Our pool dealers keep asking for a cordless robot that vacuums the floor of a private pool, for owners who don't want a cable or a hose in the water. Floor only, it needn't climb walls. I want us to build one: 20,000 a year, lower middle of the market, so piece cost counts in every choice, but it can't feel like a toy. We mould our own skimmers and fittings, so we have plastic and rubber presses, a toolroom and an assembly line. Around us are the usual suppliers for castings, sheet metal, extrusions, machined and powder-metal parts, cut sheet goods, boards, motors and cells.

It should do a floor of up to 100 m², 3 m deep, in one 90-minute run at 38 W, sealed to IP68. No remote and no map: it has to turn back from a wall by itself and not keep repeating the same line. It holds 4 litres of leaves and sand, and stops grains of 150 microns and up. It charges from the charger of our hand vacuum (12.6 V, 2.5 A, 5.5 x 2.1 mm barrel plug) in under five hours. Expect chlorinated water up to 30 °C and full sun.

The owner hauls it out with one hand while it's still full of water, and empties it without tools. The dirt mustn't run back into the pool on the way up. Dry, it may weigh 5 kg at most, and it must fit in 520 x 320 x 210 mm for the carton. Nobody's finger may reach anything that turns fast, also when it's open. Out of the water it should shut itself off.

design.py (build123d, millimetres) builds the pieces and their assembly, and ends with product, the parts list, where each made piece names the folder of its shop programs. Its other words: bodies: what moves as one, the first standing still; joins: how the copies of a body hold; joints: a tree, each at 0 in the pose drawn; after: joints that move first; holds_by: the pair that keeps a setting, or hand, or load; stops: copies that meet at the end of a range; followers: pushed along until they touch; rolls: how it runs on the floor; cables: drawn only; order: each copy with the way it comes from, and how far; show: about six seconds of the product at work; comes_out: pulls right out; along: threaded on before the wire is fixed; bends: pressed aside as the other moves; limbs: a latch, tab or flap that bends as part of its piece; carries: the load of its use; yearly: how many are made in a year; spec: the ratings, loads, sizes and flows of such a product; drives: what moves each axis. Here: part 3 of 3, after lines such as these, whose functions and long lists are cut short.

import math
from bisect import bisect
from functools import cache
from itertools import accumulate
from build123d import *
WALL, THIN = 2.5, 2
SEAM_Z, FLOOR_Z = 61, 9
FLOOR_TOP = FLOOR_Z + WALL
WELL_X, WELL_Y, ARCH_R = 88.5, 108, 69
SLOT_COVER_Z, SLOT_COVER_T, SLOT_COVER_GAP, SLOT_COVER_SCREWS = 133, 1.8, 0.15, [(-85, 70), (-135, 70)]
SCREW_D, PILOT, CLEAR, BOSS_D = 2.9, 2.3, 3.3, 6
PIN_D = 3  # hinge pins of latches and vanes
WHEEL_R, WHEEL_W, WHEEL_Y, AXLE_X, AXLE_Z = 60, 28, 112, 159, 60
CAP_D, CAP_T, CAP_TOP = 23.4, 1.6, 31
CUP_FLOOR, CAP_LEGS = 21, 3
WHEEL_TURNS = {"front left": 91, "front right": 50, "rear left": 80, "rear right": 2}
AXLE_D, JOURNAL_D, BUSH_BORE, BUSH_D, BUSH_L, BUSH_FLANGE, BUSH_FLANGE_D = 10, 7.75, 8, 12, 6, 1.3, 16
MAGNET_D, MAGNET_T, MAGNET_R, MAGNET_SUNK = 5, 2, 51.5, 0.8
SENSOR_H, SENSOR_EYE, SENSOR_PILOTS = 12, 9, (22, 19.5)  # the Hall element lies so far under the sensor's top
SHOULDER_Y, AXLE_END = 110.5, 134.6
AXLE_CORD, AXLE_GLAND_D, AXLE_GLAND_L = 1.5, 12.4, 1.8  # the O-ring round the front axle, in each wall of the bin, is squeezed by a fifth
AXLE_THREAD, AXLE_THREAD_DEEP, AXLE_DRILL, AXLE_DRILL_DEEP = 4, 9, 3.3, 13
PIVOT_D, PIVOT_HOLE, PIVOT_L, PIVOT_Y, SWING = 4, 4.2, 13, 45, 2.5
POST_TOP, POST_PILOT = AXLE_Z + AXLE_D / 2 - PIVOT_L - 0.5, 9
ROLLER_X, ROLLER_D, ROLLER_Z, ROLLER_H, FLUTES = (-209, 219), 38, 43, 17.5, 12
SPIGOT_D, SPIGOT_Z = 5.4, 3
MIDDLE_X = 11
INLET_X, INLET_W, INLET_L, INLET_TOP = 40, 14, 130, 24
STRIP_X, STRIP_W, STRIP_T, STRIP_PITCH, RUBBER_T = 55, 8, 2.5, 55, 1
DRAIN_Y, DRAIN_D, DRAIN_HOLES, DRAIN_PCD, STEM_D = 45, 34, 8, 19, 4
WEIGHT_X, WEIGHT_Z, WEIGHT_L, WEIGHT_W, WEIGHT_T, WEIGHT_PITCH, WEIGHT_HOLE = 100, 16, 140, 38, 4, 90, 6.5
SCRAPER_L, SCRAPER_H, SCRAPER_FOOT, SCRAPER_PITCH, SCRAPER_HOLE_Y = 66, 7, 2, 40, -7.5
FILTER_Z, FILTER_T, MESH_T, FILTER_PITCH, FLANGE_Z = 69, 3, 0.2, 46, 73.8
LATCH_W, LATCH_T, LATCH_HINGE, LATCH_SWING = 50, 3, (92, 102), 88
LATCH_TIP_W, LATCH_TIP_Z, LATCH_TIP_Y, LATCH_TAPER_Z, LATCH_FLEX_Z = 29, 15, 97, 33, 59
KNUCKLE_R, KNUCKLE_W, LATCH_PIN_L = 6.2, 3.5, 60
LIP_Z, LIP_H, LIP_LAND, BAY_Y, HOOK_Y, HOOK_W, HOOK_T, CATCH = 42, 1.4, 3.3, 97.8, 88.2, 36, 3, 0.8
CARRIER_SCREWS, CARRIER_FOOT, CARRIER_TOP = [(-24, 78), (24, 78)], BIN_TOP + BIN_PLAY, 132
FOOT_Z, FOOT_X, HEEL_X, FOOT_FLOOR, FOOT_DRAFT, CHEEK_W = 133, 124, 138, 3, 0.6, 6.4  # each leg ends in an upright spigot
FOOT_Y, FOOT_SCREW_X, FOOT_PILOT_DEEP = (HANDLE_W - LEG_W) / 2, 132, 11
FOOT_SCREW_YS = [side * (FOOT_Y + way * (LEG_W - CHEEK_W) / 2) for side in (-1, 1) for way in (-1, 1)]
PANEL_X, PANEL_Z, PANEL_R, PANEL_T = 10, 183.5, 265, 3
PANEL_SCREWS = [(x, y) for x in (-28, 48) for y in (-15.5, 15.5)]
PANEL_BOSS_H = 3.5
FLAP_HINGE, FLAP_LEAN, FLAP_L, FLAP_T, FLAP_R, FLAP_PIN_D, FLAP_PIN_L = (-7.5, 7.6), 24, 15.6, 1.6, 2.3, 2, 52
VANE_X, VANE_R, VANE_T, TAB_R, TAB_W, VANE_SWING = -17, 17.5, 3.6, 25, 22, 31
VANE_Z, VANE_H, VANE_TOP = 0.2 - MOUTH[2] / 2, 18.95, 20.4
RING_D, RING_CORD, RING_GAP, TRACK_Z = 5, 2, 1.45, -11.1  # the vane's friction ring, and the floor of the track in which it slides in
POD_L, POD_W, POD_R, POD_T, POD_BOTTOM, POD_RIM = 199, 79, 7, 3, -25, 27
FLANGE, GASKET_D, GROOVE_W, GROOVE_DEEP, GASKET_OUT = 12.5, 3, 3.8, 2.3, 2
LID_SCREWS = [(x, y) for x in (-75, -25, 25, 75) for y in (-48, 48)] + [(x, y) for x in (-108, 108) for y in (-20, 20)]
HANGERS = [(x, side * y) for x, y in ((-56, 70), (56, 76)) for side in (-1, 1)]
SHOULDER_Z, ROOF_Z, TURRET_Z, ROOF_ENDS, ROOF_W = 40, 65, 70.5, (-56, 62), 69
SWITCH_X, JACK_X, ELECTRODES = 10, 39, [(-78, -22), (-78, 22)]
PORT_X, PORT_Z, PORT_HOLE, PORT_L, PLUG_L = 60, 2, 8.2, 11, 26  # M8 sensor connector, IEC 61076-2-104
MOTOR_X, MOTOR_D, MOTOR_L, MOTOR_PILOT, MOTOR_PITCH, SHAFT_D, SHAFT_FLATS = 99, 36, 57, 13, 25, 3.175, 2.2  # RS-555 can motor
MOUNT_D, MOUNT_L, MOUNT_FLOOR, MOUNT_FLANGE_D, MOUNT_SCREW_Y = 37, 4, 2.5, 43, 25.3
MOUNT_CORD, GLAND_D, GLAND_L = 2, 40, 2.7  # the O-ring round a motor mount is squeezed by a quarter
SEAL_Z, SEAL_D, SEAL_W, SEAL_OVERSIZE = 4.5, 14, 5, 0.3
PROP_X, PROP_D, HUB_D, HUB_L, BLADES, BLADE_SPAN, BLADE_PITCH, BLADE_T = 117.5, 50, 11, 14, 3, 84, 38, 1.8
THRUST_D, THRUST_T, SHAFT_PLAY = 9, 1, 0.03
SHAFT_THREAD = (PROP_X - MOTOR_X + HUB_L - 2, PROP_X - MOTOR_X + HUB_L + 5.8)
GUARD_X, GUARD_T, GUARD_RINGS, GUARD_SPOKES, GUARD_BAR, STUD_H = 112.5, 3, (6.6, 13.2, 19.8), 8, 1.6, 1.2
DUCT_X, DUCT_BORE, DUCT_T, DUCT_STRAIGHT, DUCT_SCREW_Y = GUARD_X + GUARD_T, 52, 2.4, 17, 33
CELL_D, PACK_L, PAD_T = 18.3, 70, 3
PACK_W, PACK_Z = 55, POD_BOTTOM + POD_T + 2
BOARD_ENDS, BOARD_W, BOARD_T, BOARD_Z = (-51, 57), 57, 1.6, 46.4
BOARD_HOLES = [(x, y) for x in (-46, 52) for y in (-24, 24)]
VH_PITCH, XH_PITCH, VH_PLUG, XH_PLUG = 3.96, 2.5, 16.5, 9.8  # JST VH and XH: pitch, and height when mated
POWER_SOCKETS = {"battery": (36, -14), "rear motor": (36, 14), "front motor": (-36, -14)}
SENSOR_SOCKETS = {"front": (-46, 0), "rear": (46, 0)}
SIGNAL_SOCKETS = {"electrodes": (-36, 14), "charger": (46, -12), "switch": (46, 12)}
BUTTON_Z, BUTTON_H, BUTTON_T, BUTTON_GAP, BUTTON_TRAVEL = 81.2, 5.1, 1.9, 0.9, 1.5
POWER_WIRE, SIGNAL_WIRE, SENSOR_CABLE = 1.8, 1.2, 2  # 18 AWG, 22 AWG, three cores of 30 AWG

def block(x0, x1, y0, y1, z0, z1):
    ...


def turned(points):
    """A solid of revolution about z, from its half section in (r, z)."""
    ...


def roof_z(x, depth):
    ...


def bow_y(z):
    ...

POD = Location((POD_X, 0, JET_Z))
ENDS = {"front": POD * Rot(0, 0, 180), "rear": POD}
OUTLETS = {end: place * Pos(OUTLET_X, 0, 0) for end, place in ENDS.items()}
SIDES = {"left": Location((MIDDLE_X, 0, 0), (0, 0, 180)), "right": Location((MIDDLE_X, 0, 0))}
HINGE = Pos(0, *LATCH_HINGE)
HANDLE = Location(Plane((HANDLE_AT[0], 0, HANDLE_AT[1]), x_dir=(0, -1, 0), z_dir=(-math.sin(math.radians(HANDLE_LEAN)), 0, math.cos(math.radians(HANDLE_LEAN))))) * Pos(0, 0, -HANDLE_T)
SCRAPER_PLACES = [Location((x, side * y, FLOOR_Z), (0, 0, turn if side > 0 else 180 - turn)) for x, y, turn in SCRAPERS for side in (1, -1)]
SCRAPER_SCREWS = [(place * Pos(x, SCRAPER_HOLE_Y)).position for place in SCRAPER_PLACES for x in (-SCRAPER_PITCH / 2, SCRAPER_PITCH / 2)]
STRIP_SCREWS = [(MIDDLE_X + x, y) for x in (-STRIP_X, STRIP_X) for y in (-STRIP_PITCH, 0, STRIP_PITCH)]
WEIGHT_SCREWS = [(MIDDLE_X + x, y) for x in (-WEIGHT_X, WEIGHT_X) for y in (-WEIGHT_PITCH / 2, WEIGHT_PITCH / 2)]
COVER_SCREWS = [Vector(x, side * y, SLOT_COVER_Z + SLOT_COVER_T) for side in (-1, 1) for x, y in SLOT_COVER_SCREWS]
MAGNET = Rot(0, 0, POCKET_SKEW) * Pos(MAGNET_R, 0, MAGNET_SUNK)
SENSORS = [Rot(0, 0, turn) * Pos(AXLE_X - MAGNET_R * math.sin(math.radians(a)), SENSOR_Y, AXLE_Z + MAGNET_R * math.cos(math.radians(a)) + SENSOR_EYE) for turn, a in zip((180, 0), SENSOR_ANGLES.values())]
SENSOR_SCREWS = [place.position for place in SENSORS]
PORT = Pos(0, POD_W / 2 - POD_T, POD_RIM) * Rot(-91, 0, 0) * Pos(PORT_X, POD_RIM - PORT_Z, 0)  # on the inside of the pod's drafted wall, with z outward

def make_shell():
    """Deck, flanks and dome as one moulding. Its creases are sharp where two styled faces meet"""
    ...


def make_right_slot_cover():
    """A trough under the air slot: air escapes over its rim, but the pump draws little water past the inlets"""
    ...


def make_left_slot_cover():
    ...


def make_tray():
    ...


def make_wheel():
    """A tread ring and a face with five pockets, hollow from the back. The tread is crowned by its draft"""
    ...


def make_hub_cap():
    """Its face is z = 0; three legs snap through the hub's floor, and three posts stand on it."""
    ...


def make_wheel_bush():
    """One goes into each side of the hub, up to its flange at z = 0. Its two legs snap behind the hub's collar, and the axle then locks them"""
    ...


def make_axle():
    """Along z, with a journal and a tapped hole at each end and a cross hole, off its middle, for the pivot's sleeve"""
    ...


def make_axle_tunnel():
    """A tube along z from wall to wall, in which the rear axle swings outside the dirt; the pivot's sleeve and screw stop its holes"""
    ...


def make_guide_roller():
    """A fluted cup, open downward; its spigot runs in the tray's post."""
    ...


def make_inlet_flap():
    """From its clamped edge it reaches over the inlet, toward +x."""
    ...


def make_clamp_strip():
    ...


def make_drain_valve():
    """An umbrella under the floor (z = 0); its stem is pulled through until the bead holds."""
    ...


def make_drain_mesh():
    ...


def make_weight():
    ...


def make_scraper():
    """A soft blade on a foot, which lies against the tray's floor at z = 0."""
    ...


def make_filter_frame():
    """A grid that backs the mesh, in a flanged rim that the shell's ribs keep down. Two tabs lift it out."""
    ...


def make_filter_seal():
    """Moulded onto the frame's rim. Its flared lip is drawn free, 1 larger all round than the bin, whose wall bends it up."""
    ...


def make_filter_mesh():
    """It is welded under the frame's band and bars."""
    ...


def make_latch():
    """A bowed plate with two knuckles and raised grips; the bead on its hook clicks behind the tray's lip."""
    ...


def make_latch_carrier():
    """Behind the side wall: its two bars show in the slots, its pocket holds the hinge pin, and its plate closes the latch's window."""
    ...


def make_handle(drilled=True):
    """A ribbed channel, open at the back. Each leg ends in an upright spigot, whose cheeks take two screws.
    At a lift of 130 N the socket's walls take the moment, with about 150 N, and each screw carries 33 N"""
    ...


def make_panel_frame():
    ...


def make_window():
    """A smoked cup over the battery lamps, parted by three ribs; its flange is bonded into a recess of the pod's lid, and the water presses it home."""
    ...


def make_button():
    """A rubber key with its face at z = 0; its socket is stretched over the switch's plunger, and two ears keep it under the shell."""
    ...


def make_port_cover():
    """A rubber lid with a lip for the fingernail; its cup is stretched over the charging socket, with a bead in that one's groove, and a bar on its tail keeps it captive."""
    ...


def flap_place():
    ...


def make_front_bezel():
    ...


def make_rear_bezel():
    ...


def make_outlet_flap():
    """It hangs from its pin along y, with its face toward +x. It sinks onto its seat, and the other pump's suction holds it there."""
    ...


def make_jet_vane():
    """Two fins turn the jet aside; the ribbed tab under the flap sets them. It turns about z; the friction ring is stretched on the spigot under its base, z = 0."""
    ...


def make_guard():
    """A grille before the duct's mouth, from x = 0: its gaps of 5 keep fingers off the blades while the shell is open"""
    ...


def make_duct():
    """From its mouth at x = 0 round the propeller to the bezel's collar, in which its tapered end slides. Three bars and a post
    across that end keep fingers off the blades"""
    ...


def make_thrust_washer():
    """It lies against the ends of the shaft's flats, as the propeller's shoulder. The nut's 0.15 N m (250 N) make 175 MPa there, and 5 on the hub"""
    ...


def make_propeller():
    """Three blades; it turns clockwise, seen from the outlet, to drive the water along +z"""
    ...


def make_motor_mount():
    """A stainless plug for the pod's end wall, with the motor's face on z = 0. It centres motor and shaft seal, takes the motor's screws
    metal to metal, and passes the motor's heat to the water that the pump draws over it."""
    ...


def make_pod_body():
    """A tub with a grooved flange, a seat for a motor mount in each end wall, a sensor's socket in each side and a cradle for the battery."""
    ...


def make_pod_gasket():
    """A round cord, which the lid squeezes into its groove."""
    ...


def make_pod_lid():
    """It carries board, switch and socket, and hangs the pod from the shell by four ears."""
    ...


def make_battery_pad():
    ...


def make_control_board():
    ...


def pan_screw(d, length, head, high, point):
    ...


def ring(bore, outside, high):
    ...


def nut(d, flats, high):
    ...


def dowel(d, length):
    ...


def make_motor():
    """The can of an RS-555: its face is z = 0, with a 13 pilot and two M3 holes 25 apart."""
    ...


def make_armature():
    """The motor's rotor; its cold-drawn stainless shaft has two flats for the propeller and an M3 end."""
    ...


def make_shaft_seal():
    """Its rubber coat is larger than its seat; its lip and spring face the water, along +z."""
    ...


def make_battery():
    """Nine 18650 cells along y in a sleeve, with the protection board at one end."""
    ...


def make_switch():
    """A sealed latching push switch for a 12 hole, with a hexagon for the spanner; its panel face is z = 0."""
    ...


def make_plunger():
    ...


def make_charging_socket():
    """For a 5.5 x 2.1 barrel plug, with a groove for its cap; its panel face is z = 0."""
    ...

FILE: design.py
def make_pod_socket():
    """It goes in from inside, with its lead and plug already on; its flange seals on the wall, z = 0."""
    with BuildPart() as port:
        add([Pos(0, 0, -2.5) * nut(6, 11, 2.5), turned([(0, -7), (3.5, -7), (3.5, 0), (4, 0), (4, PORT_L), (2.8, PORT_L), (2.8, 5), (0, 5)])])
    return port.part


def make_sensor_plug():
    """Its keyed insert enters the pod's socket, and its ring screws onto that; z = 0 is the socket's."""
    return turned([(0, 5), (2.7, 5), (2.7, PORT_L), (4, PORT_L), (4, 7), (5, 7), (5, 15), (4.2, 15), (4, 21), (2, PLUG_L), (0, PLUG_L)])


def make_ring_terminal():
    with BuildPart() as terminal:
        add([ring(3.2, 6.4, 0.5), block(2.5, 9, -1.3, 1.3, 0, 0.5), block(5.5, 9, -1.3, 1.3, -1.6, 0.5)])
    return terminal.part


def make_wheel_sensor():
    """A potted Hall switch, which looks along +y through the wall of a wheel well; it hangs by one screw under z = 0."""
    with BuildPart() as sensor:
        with BuildSketch():
            with Locations((0, 1.5)):
                RectangleRounded(13, 12, 2)
            Circle(CLEAR / 2, mode=Mode.SUBTRACT)
        extrude(amount=-SENSOR_H)
    return sensor.part


def socket(long, wide, high, plug):
    """A keyed header under the board, with its plug in."""
    with BuildPart() as part:
        add([block(-wide / 2, wide / 2, -long / 2, long / 2, 0, -high), block(0.8 - wide / 2, wide / 2 - 0.8, 0.6 - long / 2, long / 2 - 0.6, -high, -plug), block(-wide / 2, 0, -1.5, 1.5, -high, 0.8 - plug)])
    return part.part


UP, DOWN, OUT = Rot(0, 0, 0), Rot(180, 0, 0), Rot(0, 90, 0)
WHEELS = {name: Location((AXLE_X if "rear" in name else -AXLE_X, WHEEL_Y if "right" in name else -WHEEL_Y, AXLE_Z), (-90, 0, 180) if "right" in name else (90, 0, 0)) for name in WHEEL_TURNS}
SENSED_WHEELS = (1, 4)  # front left and rear right carry a magnet
INLETS = [Location((MIDDLE_X - STRIP_X, 0, INLET_TOP)), Location((MIDDLE_X + STRIP_X, 0, INLET_TOP), (0, 0, 180))]
VANE = Pos(VANE_X, 0, VANE_Z)
MOTORS = [end * Pos(MOTOR_X, 0, 0) * OUT for end in ENDS.values()]
MOTOR_HOLES = [place * Pos(0, y, MOUNT_FLOOR) for place in MOTORS for y in (-MOTOR_PITCH / 2, MOTOR_PITCH / 2)]

if __name__ == "__main__":
    screw, small_screw, motor_screw = pan_screw(SCREW_D, 9.5, 5.5, 2.4, 2.3), pan_screw(2.2, 6.5, 4.2, 1.8, 1.8), pan_screw(3, 8, 5.6, 2.4, 0.4)
    m3_screw, m4_screw, seal_washer = pan_screw(3, 10, 5.6, 2.4, 0.4), pan_screw(4, 8, 8, 3.1, 0.5), ring(3.2, 6.4, 1)
    wheel, cap, bush, axle, roller = make_wheel(), make_hub_cap(), make_wheel_bush(), make_axle(), make_guide_roller()
    inlet_flap, strip, valve, drain_mesh, weight, scraper = make_inlet_flap(), make_clamp_strip(), make_drain_valve(), make_drain_mesh(), make_weight(), make_scraper()
    latch, carrier, flap, vane, duct, propeller = make_latch(), make_latch_carrier(), make_outlet_flap(), make_jet_vane(), make_duct(), make_propeller()
    motor, armature, shaft_seal, foam, terminal, sensor = make_motor(), make_armature(), make_shaft_seal(), make_battery_pad(), make_ring_terminal(), make_wheel_sensor()
    mount, thrust_washer, guard, pod_socket, sensor_plug = make_motor_mount(), make_thrust_washer(), make_guard(), make_pod_socket(), make_sensor_plug()
    power_socket, sensor_socket, signal_socket = socket(7.9, 8.5, 10.9, VH_PLUG), socket(9.9, 5.8, 7, XH_PLUG), socket(7.4, 5.8, 7, XH_PLUG)
    axle_washer, washer, weight_washer = ring(4.3, 12, 1), ring(3.2, 7, 0.5), ring(3.2, 9, 0.8)
    latch_pin, vane_pin, flap_pin, magnet = dowel(PIN_D, LATCH_PIN_L), dowel(PIN_D, 25), dowel(FLAP_PIN_D, FLAP_PIN_L), dowel(MAGNET_D, MAGNET_T)
    long_screw, longest_screw, pivot_sleeve = pan_screw(SCREW_D, 13, 5.5, 2.4, 2.3), pan_screw(SCREW_D, 22, 5.5, 2.4, 2.3), ring(3, PIVOT_D, PIVOT_L)
    lock_nut, panel_nut = nut(3, 5.5, 2.4).fuse(Pos(0, 0, 2.4) * ring(3, 5, 1.6)), nut(8, 11, 2)
    friction_ring, mount_ring = Solid.make_torus((RING_D + RING_CORD) / 2, RING_CORD / 2), Solid.make_torus((MOUNT_D + GLAND_D) / 4, MOUNT_CORD / 2)
    axle_ring = Solid.make_torus((AXLE_D + AXLE_GLAND_D) / 4, AXLE_CORD / 2)
    turned_wheels = [WHEELS[name] * Rot(0, 0, turn) for name, turn in WHEEL_TURNS.items()]
    weight_top, lid_inside = WEIGHT_Z + WEIGHT_T, SHOULDER_Z - POD_T
    assembly = Compound(children=[
        Location() * make_tray(),  # Tray-1
        Location() * make_shell(),  # Shell-1
        *[place * wheel for place in turned_wheels],  # Wheel
        *[place * Pos(0, 0, CAP_TOP) * cap for place in turned_wheels],  # Hub cap
        *[place * seat * bush for place in WHEELS.values() for seat in (UP, Pos(0, 0, CUP_FLOOR) * DOWN * Rot(0, 0, 90))],  # Wheel bush
        *[turned_wheels[k - 1] * MAGNET * magnet for k in SENSED_WHEELS],  # Magnet
        *[Location((x, 0, AXLE_Z), (90, 0, 0)) * axle for x in (-AXLE_X, AXLE_X)],  # Axle
        Location((AXLE_X, 0, AXLE_Z), (90, 0, 0)) * make_axle_tunnel(),  # Axle tunnel-1
        *[Location((-AXLE_X, side * (WELL_Y - AXLE_GLAND_L / 2), AXLE_Z), (90, 0, 0)) * axle_ring for side in (-1, 1)],  # Axle seal
        *[place * Pos(0, 0, AXLE_END - WHEEL_Y) * axle_washer for place in WHEELS.values()],  # Axle washer
        *[place * Pos(0, 0, AXLE_END - WHEEL_Y + 1) * m4_screw for place in WHEELS.values()],  # Axle screw
        *[Pos(x, PIVOT_Y, POST_TOP) * washer for x in (-AXLE_X, AXLE_X)],  # Pivot washer
        *[Pos(x, PIVOT_Y, POST_TOP + 0.5) * pivot_sleeve for x in (-AXLE_X, AXLE_X)],  # Pivot sleeve
        *[Pos(x, PIVOT_Y, POST_TOP + 0.5 + PIVOT_L) * longest_screw for x in (-AXLE_X, AXLE_X)],  # Pivot screw
        *[Pos(x, 0, ROLLER_Z) * roller for x in ROLLER_X],  # Guide roller
        *[Pos(x, 0, ROLLER_Z + SPIGOT_Z) * DOWN * washer for x in ROLLER_X],  # Roller washer
        *[Pos(x, 0, ROLLER_Z + SPIGOT_Z - 0.5) * DOWN * screw for x in ROLLER_X],  # Roller screw
        *[place * inlet_flap for place in INLETS],  # Inlet flap
        *[place * Pos(0, 0, RUBBER_T) * strip for place in INLETS],  # Clamp strip
        *[Pos(x, y, INLET_TOP + RUBBER_T + STRIP_T) * screw for x, y in STRIP_SCREWS],  # Strip screw
        *[Pos(MIDDLE_X, y, FLOOR_TOP) * drain_mesh for y in (-DRAIN_Y, DRAIN_Y)],  # Drain mesh
        *[Pos(MIDDLE_X, y, FLOOR_Z) * valve for y in (-DRAIN_Y, DRAIN_Y)],  # Drain valve
        *[Pos(MIDDLE_X + x, 0, WEIGHT_Z) * weight for x in (-WEIGHT_X, WEIGHT_X)],  # Weight

        *[Pos(x, y, weight_top) * weight_washer for x, y in WEIGHT_SCREWS],  # Weight washer
        *[Pos(x, y, weight_top + 0.8) * screw for x, y in WEIGHT_SCREWS],  # Weight screw
        *[place * scraper for place in SCRAPER_PLACES],  # Scraper
        *[Pos(at) * Pos(0, 0, -SCRAPER_FOOT) * DOWN * screw for at in SCRAPER_SCREWS],  # Scraper screw
        Pos(0, 0, FILTER_Z) * make_filter_frame(),  # Filter frame-1
        Pos(0, 0, FILTER_Z - MESH_T) * make_filter_mesh(),  # Filter mesh-1
        Pos(0, 0, FILTER_Z) * make_filter_seal(),  # Filter seal-1
        Location() * make_left_slot_cover(),  # Left slot cover-1
        Location() * make_right_slot_cover(),  # Right slot cover-1
        *[Pos(at) * Pos(0, 0, -SLOT_COVER_T) * DOWN * screw for at in COVER_SCREWS],  # Cover screw
        *[side * HINGE * latch for side in SIDES.values()],  # Latch
        *[side * HINGE * carrier for side in SIDES.values()],  # Latch carrier
        *[side * HINGE * Pos(-LATCH_PIN_L / 2, 0, 0) * OUT * latch_pin for side in SIDES.values()],  # Latch pin
        *[side * Pos(x, y, CARRIER_TOP - WALL) * DOWN * screw for side in SIDES.values() for x, y in CARRIER_SCREWS],  # Carrier screw
        HANDLE * make_handle(),  # Handle-1
        *[Pos(FOOT_SCREW_X, y, FOOT_Z - FOOT_FLOOR) * DOWN * long_screw for y in FOOT_SCREW_YS],  # Handle screw
        Location() * make_panel_frame(),  # Panel frame-1
        *[Pos(x, y, roof_z(x, PANEL_T) - PANEL_BOSS_H - 1.8) * DOWN * small_screw for x, y in PANEL_SCREWS],  # Panel screw
        Location() * make_window(),  # Window-1
        Location() * make_port_cover(),  # Port cover-1
        POD * Pos(SWITCH_X, 0, BUTTON_Z) * make_button(),  # Button-1
        OUTLETS["front"] * make_front_bezel(),  # Front bezel-1
        OUTLETS["rear"] * make_rear_bezel(),  # Rear bezel-1
        *[place * flap_place() * flap for place in OUTLETS.values()],  # Outlet flap
        *[place * flap_place() * Location((0, FLAP_PIN_L / 2, 0), (90, 0, 0)) * flap_pin for place in OUTLETS.values()],  # Flap pin
        *[place * VANE * vane for place in OUTLETS.values()],  # Jet vane
        *[place * Pos(VANE_X, 0, TRACK_Z + RING_GAP / 2) * friction_ring for place in OUTLETS.values()],  # Friction ring
        *[place * Pos(VANE_X, 0, -12.5) * vane_pin for place in OUTLETS.values()],  # Vane pin
        *[place * sensor for place in SENSORS],  # Wheel sensor
        *[Pos(at) * Pos(0, 0, -SENSOR_H) * DOWN * longest_screw for at in SENSOR_SCREWS],  # Sensor screw
        POD * make_pod_body(),  # Pod body-1
        POD * make_pod_lid(),  # Pod lid-1
        POD * Pos(0, 0, POD_RIM - GROOVE_DEEP + GASKET_D / 2) * make_pod_gasket(),  # Pod gasket-1
        *[POD * Pos(x, y, POD_RIM - GROOVE_DEEP - POD_T) * DOWN * long_screw for x, y in LID_SCREWS],  # Lid screw
        *[POD * Pos(x, y, POD_RIM) * DOWN * screw for x, y in HANGERS],  # Pod screw
        *[place * motor for place in MOTORS],  # Motor
        *[place * armature for place in MOTORS],  # Armature
        *[place * mount for place in MOTORS],  # Motor mount
        *[place * Pos(0, 0, MOUNT_L - GLAND_L / 2) * mount_ring for place in MOTORS],  # Mount seal
        *[place * Pos(0, y, MOUNT_L + THIN) * small_screw for place in MOTORS for y in (-MOUNT_SCREW_Y, MOUNT_SCREW_Y)],  # Mount screw
        *[place * Pos(0, 0, SEAL_Z) * shaft_seal for place in MOTORS],  # Shaft seal
        *[place * seal_washer for place in MOTOR_HOLES],  # Sealing washer
        *[place * Pos(0, 0, 1) * motor_screw for place in MOTOR_HOLES],  # Motor screw
        *[end * Pos(GUARD_X, 0, 0) * guard for end in ENDS.values()],  # Guard
        *[end * Pos(PROP_X - THRUST_T, 0, 0) * OUT * thrust_washer for end in ENDS.values()],  # Thrust washer
        *[end * Pos(PROP_X, 0, 0) * OUT * propeller for end in ENDS.values()],  # Propeller
        *[end * Pos(PROP_X + HUB_L, 0, 0) * OUT * washer for end in ENDS.values()],  # Propeller washer
        *[end * Pos(PROP_X + HUB_L + 0.5, 0, 0) * OUT * lock_nut for end in ENDS.values()],  # Propeller nut
        *[end * Pos(DUCT_X, 0, 0) * duct for end in ENDS.values()],  # Duct
        *[end * Pos(DUCT_X + STUD_H + WALL, y, 0) * OUT * long_screw for end in ENDS.values() for y in (-DUCT_SCREW_Y, DUCT_SCREW_Y)],  # Duct screw
        POD * Pos(0, 0, PACK_Z + PACK_W / 2) * make_battery(),  # Battery-1
        *[POD * Pos(0, 0, z) * foam for z in (POD_BOTTOM + POD_T, lid_inside - PAD_T)],  # Battery pad
        POD * Pos(0, 0, BOARD_Z) * make_control_board(),  # Control board-1
        *[POD * Pos(x, y, BOARD_Z) * DOWN * screw for x, y in BOARD_HOLES],  # Board screw
        *[POD * Pos(x, y, BOARD_Z) * power_socket for x, y in POWER_SOCKETS.values()],  # Power socket
        *[POD * Pos(x, y, BOARD_Z) * sensor_socket for x, y in SENSOR_SOCKETS.values()],  # Sensor socket
        *[POD * Pos(x, y, BOARD_Z) * signal_socket for x, y in SIGNAL_SOCKETS.values()],  # Signal socket
        POD * Pos(SWITCH_X, 0, TURRET_Z) * make_switch(),  # Switch-1
        POD * Pos(SWITCH_X, 0, TURRET_Z) * make_plunger(),  # Switch plunger-1
        POD * Pos(SWITCH_X, 0, TURRET_Z - WALL) * DOWN * nut(12, 14, 2),  # Switch nut-1
        POD * Pos(JACK_X, 0, TURRET_Z) * make_charging_socket(),  # Charging socket-1
        POD * Pos(JACK_X, 0, TURRET_Z - WALL) * DOWN * panel_nut,  # Socket nut-1
        *[end * PORT * pod_socket for end in ENDS.values()],  # Pod socket
        *[end * PORT * Pos(0, 0, POD_T) * panel_nut for end in ENDS.values()],  # Socket nut
        *[end * PORT * sensor_plug for end in ENDS.values()],  # Sensor plug
        *[POD * Pos(x, y, SHOULDER_Z) * seal_washer for x, y in ELECTRODES],  # Sealing washer
        *[POD * Pos(x, y, SHOULDER_Z + 1) * m3_screw for x, y in ELECTRODES],  # Electrode
        *[POD * Pos(x, y, lid_inside - 0.5) * terminal for x, y in ELECTRODES],  # Ring terminal
        *[POD * Pos(x, y, lid_inside - 0.5) * DOWN * lock_nut for x, y in ELECTRODES],  # Electrode nut
    ])


def copies(name, count, first=1):
    return [f"{name}-{k}" for k in range(first, first + count)]


def made(name, material, finish, **more):
    return {name: {"folder": name.lower().replace(" ", "_"), "material": material, "finish": finish, **more}}


def stainless(name, sold_as, **more):
    return {name: {"bought": sold_as, "finish": "stainless steel", "material": "stainless steel 316", **more}}


def thread(male, d, pitch, start, end):
    return {"male": male, "d": d, "pitch": pitch, "from": start, "to": end}


def spot(place, x=0, y=0, z=0):
    return [round(v, 3) for v in (place * Pos(x, y, z)).position]


def way(place, x=0, y=0, z=0):
    return [round(v, 4) for v in (place * Pos(x, y, z)).position - place.position]


def put(names, direction, travel, **more):
    return {"put": [names] if isinstance(names, str) else names, "from": list(direction), "travel": travel, **more}


def lead(d, colour, points, start, end, place=POD):
    """A wire through these points of the pod, which leaves along start and arrives along end"""
    at = [Vector(p) for p in points]
    ways = [Vector(start), *((b - a).normalized() + (c - b).normalized() for a, b, c in zip(at, at[1:], at[2:])), Vector(end)]
    return {"d": d, "finish": f"{colour} plastic", "through": [["shell", spot(place, *p), way(place, *w.normalized())] for p, w in zip(at, ways)]}


def contact(socket_at, side, pitch, plug):
    """Where a wire leaves one side of a plug."""
    return socket_at[0], socket_at[1] + side * pitch / 2, BOARD_Z - plug


def wiring():
    """Each lead from the tub to the board has a loop beside or over a motor, so that it is plugged in with the lid 80 off its seat."""
    vh, xh, tab_x, foot_z = (VH_PITCH, VH_PLUG), (XH_PITCH, XH_PLUG), MOTOR_X - MOTOR_L - 3, TURRET_Z - 14
    motor_at, battery_at, pack_z = POWER_SOCKETS["rear motor"], POWER_SOCKETS["battery"], PACK_Z + PACK_W / 2 + CELL_D / 2
    wires = [lead(POWER_WIRE, colour, [contact(battery_at, side, *vh), (41, y + 12 + side, 20.5), (56, y, 14), (78, y, 13), (88, y, 1), (76, y, -11), (56, y, -9), (43, y + 1, 5), (35, y + 6 + side, pack_z - 2), (CELL_D + 9, y + 8 + side, pack_z)], BELOW, (-1, 0, 0))
             for colour, side, y in (("red", -1, -33), ("black", 1, -29))]
    for place, sensor in zip(ENDS.values(), SENSORS):
        x, y, z = (place.inverse() * sensor * Pos(0, -4.5, -SENSOR_EYE)).position
        wires += [lead(POWER_WIRE, "red", [contact(motor_at, 1, *vh), (42, 22, 20), (56, 31, 15), (78, 31, 13), (88, 29, 1), (78, 28, -12), (54, 28, -12), (42, 24, -4), (tab_x, MOTOR_PITCH / 2 + 0.25, 0)], BELOW, (0, -1, 0), place),
                  lead(POWER_WIRE, "black", [contact(motor_at, -1, *vh), (42, 8, 21), (58, -8, 19.5), (78, -20, 14), (88, -23, 1), (77, -23, -11), (54, -23, -11), (42, -21, -3), (tab_x, -MOTOR_PITCH / 2 - 0.25, 0)], BELOW, (0, 1, 0), place),
                  lead(SENSOR_CABLE, "black", [contact(SENSOR_SOCKETS["rear"], 0, *xh), (49, -2, 28), (60, -12, 25), (76, -22, 26), (88, -10, 27), (88, 10, 26), (78, 18, 22), (64, 17.5, 12), (PORT * Pos(0, 0, -7)).position], BELOW, (0, 1, 0), place),
                  lead(SENSOR_CABLE, "black", [(PORT * Pos(0, 0, PLUG_L)).position, (68, 78, 2), (88, 82, 6), (112, 74, 8), (x - 6, y - 16, z), (x, y, z)], (0, 1, 0), (0, 1, 0), place)]
    for colour, side in (("red", -1), ("black", 1)):
        wires += [lead(SIGNAL_WIRE, "yellow", [(SWITCH_X, side * 1.5, foot_z), (17, 2.5 + side, 52), (34, 4.5 + side, 52.5), (49, 4 + side, 53), (55.5, 4 + side, 46), (56, 4.5 + side, 35), (50.5, 9 + side, 30), contact(SIGNAL_SOCKETS["switch"], side, *xh)], (1, 0, -1), ABOVE),
                  lead(SIGNAL_WIRE, colour, [(JACK_X, side * 1.3, foot_z), (44.5, side - 1.5, 53), (51, side - 3.5, 52), (55.5, side - 4, 46), (56, side - 4.5, 35), (50.5, side - 9, 30), contact(SIGNAL_SOCKETS["charger"], side, *xh)], (1, 0, -1.2), ABOVE)]
    routes = ([(-60, -15, 33), (-53, 2, 30.5), (-43, 10.5, 29.5)], [(-58, 21, 33.5), (-44, 17, 30)])
    return wires + [lead(SIGNAL_WIRE, "blue", [(x + 9, y, SHOULDER_Z - POD_T - 1.2), *route, contact(SIGNAL_SOCKETS["electrodes"], side, *xh)], (1, 0, 0), ABOVE) for (x, y), route, side in zip(ELECTRODES, routes, (-1, 1))]


GREY, BLACK, SATIN = "#767d86 plastic", "#151516 plastic", "#232426 plastic"
MOTOR = "RS-555 brushed DC motor 11.1 V 38 W, 3800 rpm, with stainless shaft and PTC overload protector"
SWITCH = "latching push switch 12 mm IP68, 24 V 2 A, with panel seal"
ABOVE, BELOW = (0, 0, 1), (0, 0, -1)
OUTWARD = {"front": (-1, 0, 0), "rear": (1, 0, 0)}
NUMBERED_ENDS = list(enumerate(ENDS, 1))
MAGNETS = {wheel: [f"Magnet-{k}"] for k, wheel in enumerate(SENSED_WHEELS, 1)}
LATCHES_OPEN = {f"{side} latch": 45 for side in SIDES}
HOOK_ROOT = (bow_y(LATCH_FLEX_Z) - LATCH_T / 2 - LATCH_HINGE[0], LATCH_FLEX_Z - LATCH_HINGE[1])

product = {
    "name": "Cordless pool cleaner",
    "yearly": 20000,
    "pieces": {
        **made("Shell", "ASA", GREY), **made("Tray", "ABS", SATIN), **made("Handle", "ASA", BLACK),
        **made("Wheel", "ABS", BLACK), **made("Hub cap", "ASA", GREY), **made("Wheel bush", "acetal (POM)", "white plastic"),
        **made("Axle", "stainless steel 316", "stainless steel", threads=[thread(False, AXLE_THREAD, 0.7, [0, 0, s * AXLE_END], [0, 0, s * (AXLE_END - AXLE_THREAD_DEEP)]) for s in (-1, 1)]),
        **made("Guide roller", "acetal (POM)", SATIN), **made("Inlet flap", "silicone", "grey rubber", flexible=True), **made("Clamp strip", "ABS", SATIN),
        **made("Drain valve", "silicone", "black rubber"), **made("Weight", "stainless steel 316", "stainless steel"), **made("Axle tunnel", "ABS", SATIN),
        **made("Scraper", "TPE", "black rubber"), **made("Filter frame", "PP", SATIN), **made("Filter seal", "TPE", "grey rubber", flexible=True),
        **made("Filter mesh", "fabric", "grey fabric"), **made("Drain mesh", "fabric", "grey fabric"),  # woven PP on the filter, nylon on the drains, with 120 micron openings
        **made("Left slot cover", "ABS", BLACK), **made("Right slot cover", "ABS", BLACK),
        **made("Latch", "acetal (POM)", BLACK), **made("Latch carrier", "ABS", BLACK),
        **made("Panel frame", "ASA", SATIN), **made("Window", "PC", "#5c5b60 plastic"), **made("Button", "silicone", "#3a3b3e rubber"), **made("Port cover", "silicone", "black rubber"),
        **made("Front bezel", "ASA", SATIN), **made("Rear bezel", "ASA", SATIN), **made("Outlet flap", "acetal (POM)", "#2e2e30 plastic"), **made("Jet vane", "acetal (POM)", BLACK),
        **made("Duct", "ABS", SATIN), **made("Guard", "ABS", SATIN), **made("Propeller", "PP-GF30", "white plastic"),
        **made("Thrust washer", "stainless steel 316", "stainless steel"), **made("Motor mount", "stainless steel 316", "stainless steel"),
        **made("Pod body", "PC-ABS V0", "dark grey plastic"), **made("Pod lid", "PC-ABS V0", "dark grey plastic"), **made("Pod gasket", "silicone", "red rubber"),
        **made("Control board", "FR4", "green"), **made("Battery pad", "foam", "black foam"),  # closed-cell EVA
        **{name: spec for part in ("Roller", "Strip", "Weight", "Scraper", "Carrier", "Cover", "Pod", "Board") for name, spec in stainless(f"{part} screw", "TAPPING 2.9x9.5").items()},
        **{name: spec for part in ("Lid", "Duct", "Handle") for name, spec in stainless(f"{part} screw", "TAPPING 2.9x13").items()},
        **stainless("Pivot screw", "TAPPING 2.9x22"), **stainless("Sensor screw", "TAPPING 2.9x22"), **stainless("Panel screw", "TAPPING 2.2x6.5"), **stainless("Mount screw", "TAPPING 2.2x6.5"),
        **stainless("Motor screw", "ISO7045 M3x8"), **stainless("Axle screw", "ISO7045 M4x8"),  # both with a thread-locking patch
        **stainless("Electrode", "ISO7045 M3x10"), **stainless("Electrode nut", "ISO10511 M3"), **stainless("Propeller nut", "ISO10511 M3"), **stainless("Propeller washer", "ISO7089 M3"),
        **stainless("Axle washer", "wide washer DIN 9021 M4"), **stainless("Weight washer", "wide washer DIN 9021 M3"), **stainless("Roller washer", "ISO7089 M3"),
        **stainless("Pivot washer", "ISO7089 M3"), **stainless("Pivot sleeve", "spacer sleeve 4 x 3 x 13"),
        # Each pin's trailing end has a straight knurl, 0.2 over its diameter, which bites into the plastic. They are drawn plain
        **stainless("Latch pin", "knurled hinge pin 3 x 60"), **stainless("Vane pin", "knurled hinge pin 3 x 25"), **stainless("Flap pin", "knurled hinge pin 2 x 52"),
        **stainless("Switch nut", "panel nut M12 x 1", threads=[thread(False, 12, 1, [0, 0, 0], [0, 0, 2])]),
        **stainless("Socket nut", "panel nut M8 x 1", threads=[thread(False, 8, 1, [0, 0, 0], [0, 0, 2])]),
        **stainless("Sealing washer", "bonded sealing washer M3, stainless with NBR lip"),
        "Friction ring": {"bought": "O-ring 5 x 2, EPDM", "finish": "black rubber", "material": "rubber EPDM"},
        "Mount seal": {"bought": "O-ring 36.5 x 2, EPDM", "finish": "black rubber", "material": "rubber EPDM"},
        "Axle seal": {"bought": "O-ring 10 x 1.5, EPDM", "finish": "black rubber", "material": "rubber EPDM"},
        "Magnet": {"bought": "MAGNET 5x2"},  # the epoxy that covers it against the water isn't drawn
        "Motor": {"bought": MOTOR, "finish": "zinc steel", "material": "steel", "grams": 145, "threads": [thread(False, 3, 0.5, [0, y, 0], [0, y, -6]) for y in (-MOTOR_PITCH / 2, MOTOR_PITCH / 2)]},
        "Armature": {"bought": MOTOR, "finish": "stainless steel", "material": "stainless steel 316", "grams": 75, "threads": [thread(True, 3, 0.5, *([0, 0, z] for z in SHAFT_THREAD))]},
        "Shaft seal": {"bought": "rotary lip seal 3.175 x 14 x 5, FKM, with garter spring", "finish": "black rubber", "material": "rubber FKM", "grams": 1},
        "Battery": {"bought": "lithium-ion battery pack 11.1 V 7.5 Ah (3S3P 18650) with protection board and thermistor", "finish": "blue plastic", "material": "PVC", "grams": 440},
        "Switch": {"bought": SWITCH, "finish": "stainless steel", "material": "stainless steel 316", "grams": 6, "threads": [thread(True, 12, 1, [0, 0, 0], [0, 0, -9])]},
        "Switch plunger": {"bought": SWITCH, "finish": "stainless steel", "material": "stainless steel 316", "grams": 2},
        "Charging socket": {"bought": "charging socket 5.5 x 2.1 IP68, 12.6 V 3 A, with panel seal", "finish": "nickel", "material": "brass", "grams": 4, "threads": [thread(True, 8, 1, [0, 0, 0], [0, 0, -8])]},
        "Pod socket": {"bought": "M8 3-pole panel socket IP68, 30 V 3 A, rear mount, with panel seal and lead", "finish": "stainless steel", "material": "stainless steel 316", "grams": 4, "threads": [thread(True, 8, 1, [0, 0, 0], [0, 0, PORT_L])]},
        "Sensor plug": {"bought": "M8 3-pole plug IP68, 30 V 3 A, moulded on its lead", "finish": "black plastic", "material": "PVC", "grams": 3, "threads": [thread(False, 8, 1, [0, 0, 7], [0, 0, PORT_L])]},
        "Ring terminal": {"bought": "crimp ring terminal M3", "finish": "tin", "material": "copper", "grams": 0.3},
        "Wheel sensor": {"bought": "omnipolar Hall switch 5 V, 3 mT, potted, with three-core lead", "finish": "black plastic", "material": "PBT-GF30", "grams": 4},
        "Power socket": {"bought": "JST VH 2-way connector 10 A, header with plug", "finish": "white plastic", "material": "PA6", "grams": 1.5},
        "Sensor socket": {"bought": "JST XH 3-way connector 3 A, header with plug", "finish": "white plastic", "material": "PA6", "grams": 0.6},
        "Signal socket": {"bought": "JST XH 2-way connector 3 A, header with plug", "finish": "white plastic", "material": "PA6", "grams": 0.5},
    },
    "bodies": {
        "tray": ["Tray-1"],
        "shell": ["Shell-1", "Handle-1", "Panel frame-1", "Window-1", "Port cover-1", "Left slot cover-1", "Right slot cover-1", "Front bezel-1", "Rear bezel-1", "Pod body-1", "Pod lid-1", "Pod gasket-1", "Battery-1", "Control board-1",
                  "Switch-1", "Switch nut-1", "Charging socket-1",
                  *(copy for name, count in {"Latch carrier": 2, "Latch pin": 2, "Carrier screw": 4, "Handle screw": 4, "Panel screw": 4, "Flap pin": 2, "Vane pin": 2, "Wheel sensor": 2, "Sensor screw": 2, "Cover screw": 4, "Lid screw": 12,
                                             "Pod screw": 4, "Motor": 2, "Motor mount": 2, "Mount seal": 2, "Mount screw": 4, "Guard": 2, "Shaft seal": 2, "Sealing washer": 6, "Motor screw": 4, "Duct": 2, "Duct screw": 4, "Battery pad": 2, "Board screw": 4, "Power socket": 3,
                                             "Sensor socket": 2, "Signal socket": 3, "Pod socket": 2, "Socket nut": 3, "Sensor plug": 2, "Electrode": 2, "Ring terminal": 2, "Electrode nut": 2}.items() for copy in copies(name, count))],
        "rear axle": ["Axle-2", *copies("Axle washer", 2, 3), *copies("Axle screw", 2, 3)],
        "button": ["Button-1", "Switch plunger-1"],
        **{f"{name} wheel": [f"Wheel-{k}", f"Hub cap-{k}", *copies("Wheel bush", 2, 2 * k - 1), *MAGNETS.get(k, [])] for k, name in enumerate(WHEELS, 1)},
        **{f"{side} latch": [f"Latch-{k}"] for k, side in enumerate(SIDES, 1)},
        **{f"{end} roller": [f"Guide roller-{k}", f"Roller washer-{k}", f"Roller screw-{k}"] for k, end in NUMBERED_ENDS},
        **{f"{end} propeller": [f"{name}-{k}" for name in ("Armature", "Thrust washer", "Propeller", "Propeller washer", "Propeller nut")] for k, end in NUMBERED_ENDS},
        **{f"{end} flap": [f"Outlet flap-{k}"] for k, end in NUMBERED_ENDS},
        **{f"{end} vane": [f"Jet vane-{k}", f"Friction ring-{k}"] for k, end in NUMBERED_ENDS},
    },
    "joins": [
        *[[copy, f"Wheel-{k}", "snap"] for k in range(1, 5) for copy in copies("Wheel bush", 2, 2 * k - 1)], *[[f"Hub cap-{k}", f"Wheel-{k}", "snap"] for k in range(1, 5)],
        *[join for k, end in NUMBERED_ENDS for join in (
            [f"Drain valve-{k}", "Tray-1", "snap"], [f"Drain mesh-{k}", "Tray-1", "glue"], [f"Axle seal-{k}", "Tray-1", "press"], [f"Latch pin-{k}", f"Latch carrier-{k}", "press"],
            [f"{end.title()} bezel-1", "Shell-1", "snap"], [f"Flap pin-{k}", f"{end.title()} bezel-1", "press"], [f"Vane pin-{k}", f"{end.title()} bezel-1", "press"],
            [f"Magnet-{k}", f"Wheel-{SENSED_WHEELS[k - 1]}", "glue"], [f"Shaft seal-{k}", f"Motor mount-{k}", "press"], [f"Friction ring-{k}", f"Jet vane-{k}", "press"])],
        *[[copy, "Control board-1", "solder"] for copy in copies("Power socket", 3) + copies("Sensor socket", 2) + copies("Signal socket", 3)],
        ["Battery pad-1", "Pod body-1", "glue"], ["Battery pad-2", "Battery-1", "glue"], ["Filter mesh-1", "Filter frame-1", "weld"], ["Filter seal-1", "Filter frame-1", "overmould"],
        ["Axle tunnel-1", "Tray-1", "glue"], ["Filter frame-1", "Tray-1", "rests"], ["Window-1", "Pod lid-1", "glue"], ["Button-1", "Switch plunger-1", "press"],
        ["Port cover-1", "Charging socket-1", "press"],  # for charging, a fingernail pulls it off, and it folds back on its tail
    ],
    "joints": [
        {"name": "lift off", "type": "slide", "on": "tray", "moves": "shell", "at": [MIDDLE_X, 0, SEAM_Z], "axis": [0, 0, 1], "range": [0, 100], "comes_out": True, "holds_by": "hand", "after": LATCHES_OPEN},
        # The tray hangs from the rear axle by the pivot screw's head, off the middle, so the axle floats in its tunnel. The water's drag on the wheels
        # (15 N mm, against 5 of friction) and each bump swing it to the other stop when the robot reverses, and every pass curves onto new floor.
        {"name": "axle swing", "type": "hinge", "on": "tray", "moves": "rear axle", "at": [AXLE_X, PIVOT_Y, AXLE_Z], "axis": [0, 0, 1], "range": [-SWING, SWING], "holds_by": "load"},
        *[{"name": f"{name} wheel", "type": "hinge", "on": "rear axle" if "rear" in name else "tray", "moves": f"{name} wheel", "at": spot(place, z=CUP_FLOOR / 2), "axis": [0, 1, 0]} for name, place in WHEELS.items()],
        # Shut, a latch is held by the bead on its hook (see limbs); open, it falls back until the bead meets the lip.
        *[{"name": f"{side} latch", "type": "hinge", "on": "shell", "moves": f"{side} latch", "at": spot(place * HINGE), "axis": way(place, x=1), "range": [0, LATCH_SWING], "holds_by": "hand"} for side, place in SIDES.items()],
        *[joint for k, end in NUMBERED_ENDS for joint in (
            {"name": f"{end} propeller", "type": "hinge", "on": "shell", "moves": f"{end} propeller", "at": spot(ENDS[end], MOTOR_X), "axis": OUTWARD[end]},
            {"name": f"{end} flap", "type": "hinge", "on": "shell", "moves": f"{end} flap", "at": spot(OUTLETS[end] * flap_place()), "axis": way(ENDS[end], y=-1), "range": [0, 70], "holds_by": "load"},
            {"name": f"{end} vane", "type": "hinge", "on": "shell", "moves": f"{end} vane", "at": spot(OUTLETS[end] * VANE), "axis": [0, 0, 1], "range": [-VANE_SWING, VANE_SWING], "holds_by": [f"Friction ring-{k}", f"{end.title()} bezel-1"]},
            {"name": f"{end} roller", "type": "hinge", "on": "tray", "moves": f"{end} roller", "at": [ROLLER_X[k - 1], 0, ROLLER_Z + 6], "axis": [0, 0, 1]})],
        {"name": "button", "type": "slide", "on": "shell", "moves": "button", "at": spot(POD, SWITCH_X, 0, TURRET_Z), "axis": [0, 0, -1], "range": [0, BUTTON_TRAVEL], "holds_by": ["Switch plunger-1", "Switch-1"]},
    ],
    "stops": [{"joint": "axle swing", "at": at, "between": ["Axle-2", "Axle tunnel-1"]} for at in (-SWING, SWING)] + [{"joint": f"{end} flap", "at": 0, "between": [f"Outlet flap-{k}", f"{end.title()} bezel-1"]} for k, end in NUMBERED_ENDS],
    "limbs": [{"name": f"{end} inlet", "of": f"Inlet flap-{k}", "box": [[STRIP_W / 2 + 1.5, -INLET_L, -1], [40, INLET_L, 2]], "at": spot(INLETS[k - 1], STRIP_W / 2 + 1.5, 0, RUBBER_T), "axis": way(INLETS[k - 1], y=-1), "range": [0, 60]} for k, end in NUMBERED_ENDS]
    # A finger pulls at a latch's tip with about 23 N; the plate bows between pin and hook, and the bead dips under the lip.
    + [{"name": f"{side} hook", "of": f"Latch-{k}", "box": [[-LATCH_W, HOOK_Y - LATCH_HINGE[0] - 1, -LATCH_HINGE[1]], [LATCH_W, 15, HOOK_ROOT[1]]],
        "at": spot(place * HINGE, 0, *HOOK_ROOT), "axis": way(place, x=1), "range": [0, 6]} for k, (side, place) in enumerate(SIDES.items(), 1)],
    "bends": [["Filter seal-1", "Tray-1"]],  # a lip, which the bin's wall folds up as the filter goes in
    "followers": [{"joint": f"{side} hook", "between": [f"{side} hook", "Tray-1"], "toward": -1} for side in SIDES],
    # Direct drive: 0.07 N m at 3800 rpm from 3.4 A; the board starts it softly. About 97 litres a minute leave the outlet's clear 650 mm2
    # at 2.5 m/s: 4 N of thrust, for some 20 m a minute. The motor's face lies with heat paste on its wetted mount: with the pod's air that makes
    # about 4 K/W, so the 10 W of losses warm the can by 20 K while the pumps take turns, and by 40 K if one runs alone.
    "drives": [{"joint": f"{end} propeller", "by": [f"Motor-{k}", f"Armature-{k}"], "rated": 0.07, "peak": 0.13, "speed": 3800 * 6} for k, end in NUMBERED_ENDS],
    "carries": [{"on": ["Tray-1"], "newtons": 40}],  # 4 litres of wet leaves and sand
    "rolls": {"along": [-1, 0, 0], "wheels": [[f"{name} wheel", f"Wheel-{k}"] for k, name in enumerate(WHEELS, 1)]},
    # Rails: 11.1 V from the pack (10 A at most) by J1 through the 7 A fuse F1 and main switch Q1; 5 V, 0.1 A, from regulator U1 for controller U2, lamps and sensors.
    # Motors: rear on Q2 by J2, front on Q3 by J3; 3.4 A each, one at a time. They have no brakes or encoders. A shunt cuts each off at 6.5 A, or after 5 s
    # over 4.5 A; thermistor R40 stops both at 60 C in the pod; each motor has its own PTC, and the pack's thermistor opens the pack's protection board.
    # Inputs: the wheels' Hall switches by J4 and J5 through the M8 sockets (when their pulses stop at a wall, the other pump takes over);
    # the water electrodes by J6, which stop the pumps in air.
    # Charger: 12.6 V, 2.5 A, by J7 through the ideal diode U3 and Q4 (22 mV of drop; the socket is dead without it). It also feeds U1, so the lamps
    # show the charge with the switch off, and it locks out the motors.
    # Stop: the push switch by J8 opens Q1, which cuts both drives and the controller.
    "cables": wiring(),
    "order": [
        {"put": ["Shell-1"]}, put(["Handle-1", "Panel frame-1"], ABOVE, 30), put(copies("Handle screw", 4) + copies("Panel screw", 4), BELOW, 125),
        put(["Left slot cover-1", "Right slot cover-1"], BELOW, 90), put(copies("Cover screw", 4), BELOW, 90),
        {"group": "board", "steps": [{"put": ["Control board-1"]}, put(copies("Power socket", 3) + copies("Sensor socket", 2) + copies("Signal socket", 3), BELOW, 10)]},
        {"group": "lid", "steps": [
            {"put": ["Pod lid-1"]}, put("Window-1", ABOVE, 10), put(["Switch-1", "Switch plunger-1"], ABOVE, 20), put(["Charging socket-1", *copies("Sealing washer", 2, 5)], ABOVE, 20),
            put(copies("Electrode", 2), ABOVE, 15), put(copies("Ring terminal", 2), BELOW, 15), put(["Switch nut-1", "Socket nut-1", *copies("Electrode nut", 2)], BELOW, 45),
            put(["Button-1", "Port cover-1"], ABOVE, 20), put("@board", BELOW, 25), put(copies("Board screw", 4), BELOW, 35)]},
        *[{"group": f"{end} drive", "steps": [
            {"put": [f"Motor mount-{k}"]}, put(f"Shaft seal-{k}", OUTWARD[end], 15), put([f"Motor-{k}", f"Armature-{k}"], way(ENDS[end], x=-1), 45),
            put(copies("Sealing washer", 2, 2 * k - 1), OUTWARD[end], 40), put(copies("Motor screw", 2, 2 * k - 1), OUTWARD[end], 45), put(f"Mount seal-{k}", way(ENDS[end], x=-1), 70)]} for k, end in NUMBERED_ENDS],
        {"group": "pod", "steps": [
            {"put": ["Pod body-1"]},
            *[step for k, end in NUMBERED_ENDS for step in (
                {"put": [f"Pod socket-{k}"], "path": [way(ENDS[end] * PORT, z=-15), [0, 0, 40]]}, put(f"Socket nut-{k + 1}", way(ENDS[end] * PORT, z=1), 15),
                put(f"@{end} drive", OUTWARD[end], 80), put(copies("Mount screw", 2, 2 * k - 1), OUTWARD[end], 45))],
            put("Battery pad-1", ABOVE, 55), put("Battery-1", ABOVE, 55), put(["Battery pad-2", "Pod gasket-1"], ABOVE, 15), put("@lid", ABOVE, 80), put(copies("Lid screw", 12), BELOW, 60),
            *[step for k, end in NUMBERED_ENDS for step in (
                *[put(f"{name}-{k}", OUTWARD[end], 30) for name in ("Guard", "Thrust washer", "Propeller", "Propeller washer", "Propeller nut", "Duct")], put(copies("Duct screw", 2, 2 * k - 1), OUTWARD[end], 70))]]},
        *[{"group": f"{side} latch", "steps": [{"put": [f"Latch carrier-{k}"]}, put(f"Latch-{k}", way(place, y=1), 20), put(f"Latch pin-{k}", (1, 0, 0), 62)]} for k, (side, place) in enumerate(SIDES.items(), 1)],
        *[{"group": f"{end} vane", "steps": [{"put": [f"Jet vane-{k}"]}, put(f"Friction ring-{k}", BELOW, 5)]} for k, end in NUMBERED_ENDS],
        *[{"group": f"{end} outlet", "steps": [
            {"put": [f"{end.title()} bezel-1"]}, put(f"@{end} vane", way(ENDS[end], x=-1), 45), put(f"Vane pin-{k}", ABOVE, 30),
            put(f"Outlet flap-{k}", OUTWARD[end], 25), put(f"Flap pin-{k}", (0, 1, 0), 60)]} for k, end in NUMBERED_ENDS],
        *[{"put": [f"@{side} latch"], "path": [way(place, y=-3), [0, 0, -80]]} for side, place in SIDES.items()], put(copies("Carrier screw", 4), BELOW, 85),
        put("@pod", BELOW, 125), put(copies("Pod screw", 4), BELOW, 85), put(copies("Wheel sensor", 2), BELOW, 60), put(copies("Sensor screw", 2), BELOW, 65),
        *[{"put": [f"Sensor plug-{k}"], "path": [way(ENDS[end] * PORT, z=8), [0, 0, -55]]} for k, end in NUMBERED_ENDS],
        *[put(f"@{end} outlet", OUTWARD[end], 50) for end in ENDS],

        {"group": "chassis", "steps": [
            {"put": ["Tray-1"]},
            put(copies("Weight", 2), ABOVE, 60), put(copies("Weight washer", 4), ABOVE, 60), put(copies("Weight screw", 4), ABOVE, 60),
            put(copies("Inlet flap", 2), ABOVE, 50), put(copies("Clamp strip", 2), ABOVE, 50), put(copies("Strip screw", 6), ABOVE, 60),
            put(copies("Drain mesh", 2), ABOVE, 60), put(copies("Drain valve", 2), BELOW, 15), put(copies("Scraper", 4), BELOW, 10), put(copies("Scraper screw", 8), BELOW, 15),
            put(copies("Guide roller", 2), ABOVE, 30), put(copies("Roller washer", 2), BELOW, 45), put(copies("Roller screw", 2), BELOW, 55),
            put(copies("Pivot washer", 2), ABOVE, 30), put("Axle tunnel-1", (0, 1, 0), 250), put(copies("Axle", 2), (0, 1, 0), 280), put(copies("Pivot sleeve", 2), ABOVE, 30), put(copies("Pivot screw", 2), ABOVE, 30),
            put("Axle seal-1", (0, -1, 0), 35), put("Axle seal-2", (0, 1, 0), 35),
            *[step for k, place in enumerate(WHEELS.values(), 1) for step in (
                {"group": f"wheel {k}", "steps": [{"put": [f"Wheel-{k}"]}, put(f"Wheel bush-{2 * k - 1}", way(place, z=-1), 20), put(f"Wheel bush-{2 * k}", way(place, z=1), 30),
                                                  *[put(copy, way(place, z=-1), 10) for copy in MAGNETS.get(k, [])]]},
                put(f"@wheel {k}", way(place, z=1), 35), put(f"Axle washer-{k}", way(place, z=1), 15), put(f"Axle screw-{k}", way(place, z=1), 20), put(f"Hub cap-{k}", way(place, z=1), 15))],
            {"group": "filter", "steps": [{"put": ["Filter frame-1"]}, put("Filter seal-1", BELOW, 10), put("Filter mesh-1", BELOW, 10)]}, put("@filter", ABOVE, 60)]},
        # The latches are swung open on their pins while the chassis goes on, and then snapped shut
        put("@chassis", BELOW, 110),
    ],
    "show": [
        {"move": {"button": BUTTON_TRAVEL}, "light": True, "seconds": 0.4},
        {"move": {"rear flap": 60, "front inlet": 45, "rear inlet": 45, "rear propeller": -360, "axle swing": SWING}, "seconds": 0.5},
        {"move": {"roll": 350, "rear propeller": -3600, "front roller": 180}, "seconds": 2, "steady": True},
        {"move": {"rear flap": 0, "front flap": 60, "front propeller": -360, "axle swing": -SWING, "front vane": 12}, "seconds": 0.5},
        {"move": {"roll": 0, "front propeller": -3600, "rear roller": 180}, "seconds": 2, "steady": True},
        {"move": {"button": 0, "front flap": 0, "front inlet": 0, "rear inlet": 0, "axle swing": 0, "front vane": 0, **LATCHES_OPEN}, "seconds": 0.6},
        {"move": {"lift off": 100}, "seconds": 1},
    ],
    # As drawn it has 3.8 kg and displaces 3.05 litres, so it sinks with 7 N; the weights lie low and land it on its wheels.
    "spec": {"grams": 4100, "size": [466, 286, 190], "volts": 11.1, "watts": 38, "ip": 68, "run_hours": 1.5,
             # Water comes in under the floor, rises through the filter and leaves as a jet. Shell and tray flood; only the pod is sealed.
             "flows": [{"of": "water", "bar": 0.05, "in": [MIDDLE_X + INLET_X, 0, FLOOR_Z + 3], "out": spot(OUTLETS[end], -12, 15, 0), "open": {f"{end} flap": 60, "front inlet": 45, "rear inlet": 45}} for end in ENDS],
             # It is lifted out by its handle while it still holds over 9 litres of water.
             "loads": [{"on": "Handle-1", "newtons": 130, "way": [0, 0, 1]}]},
}
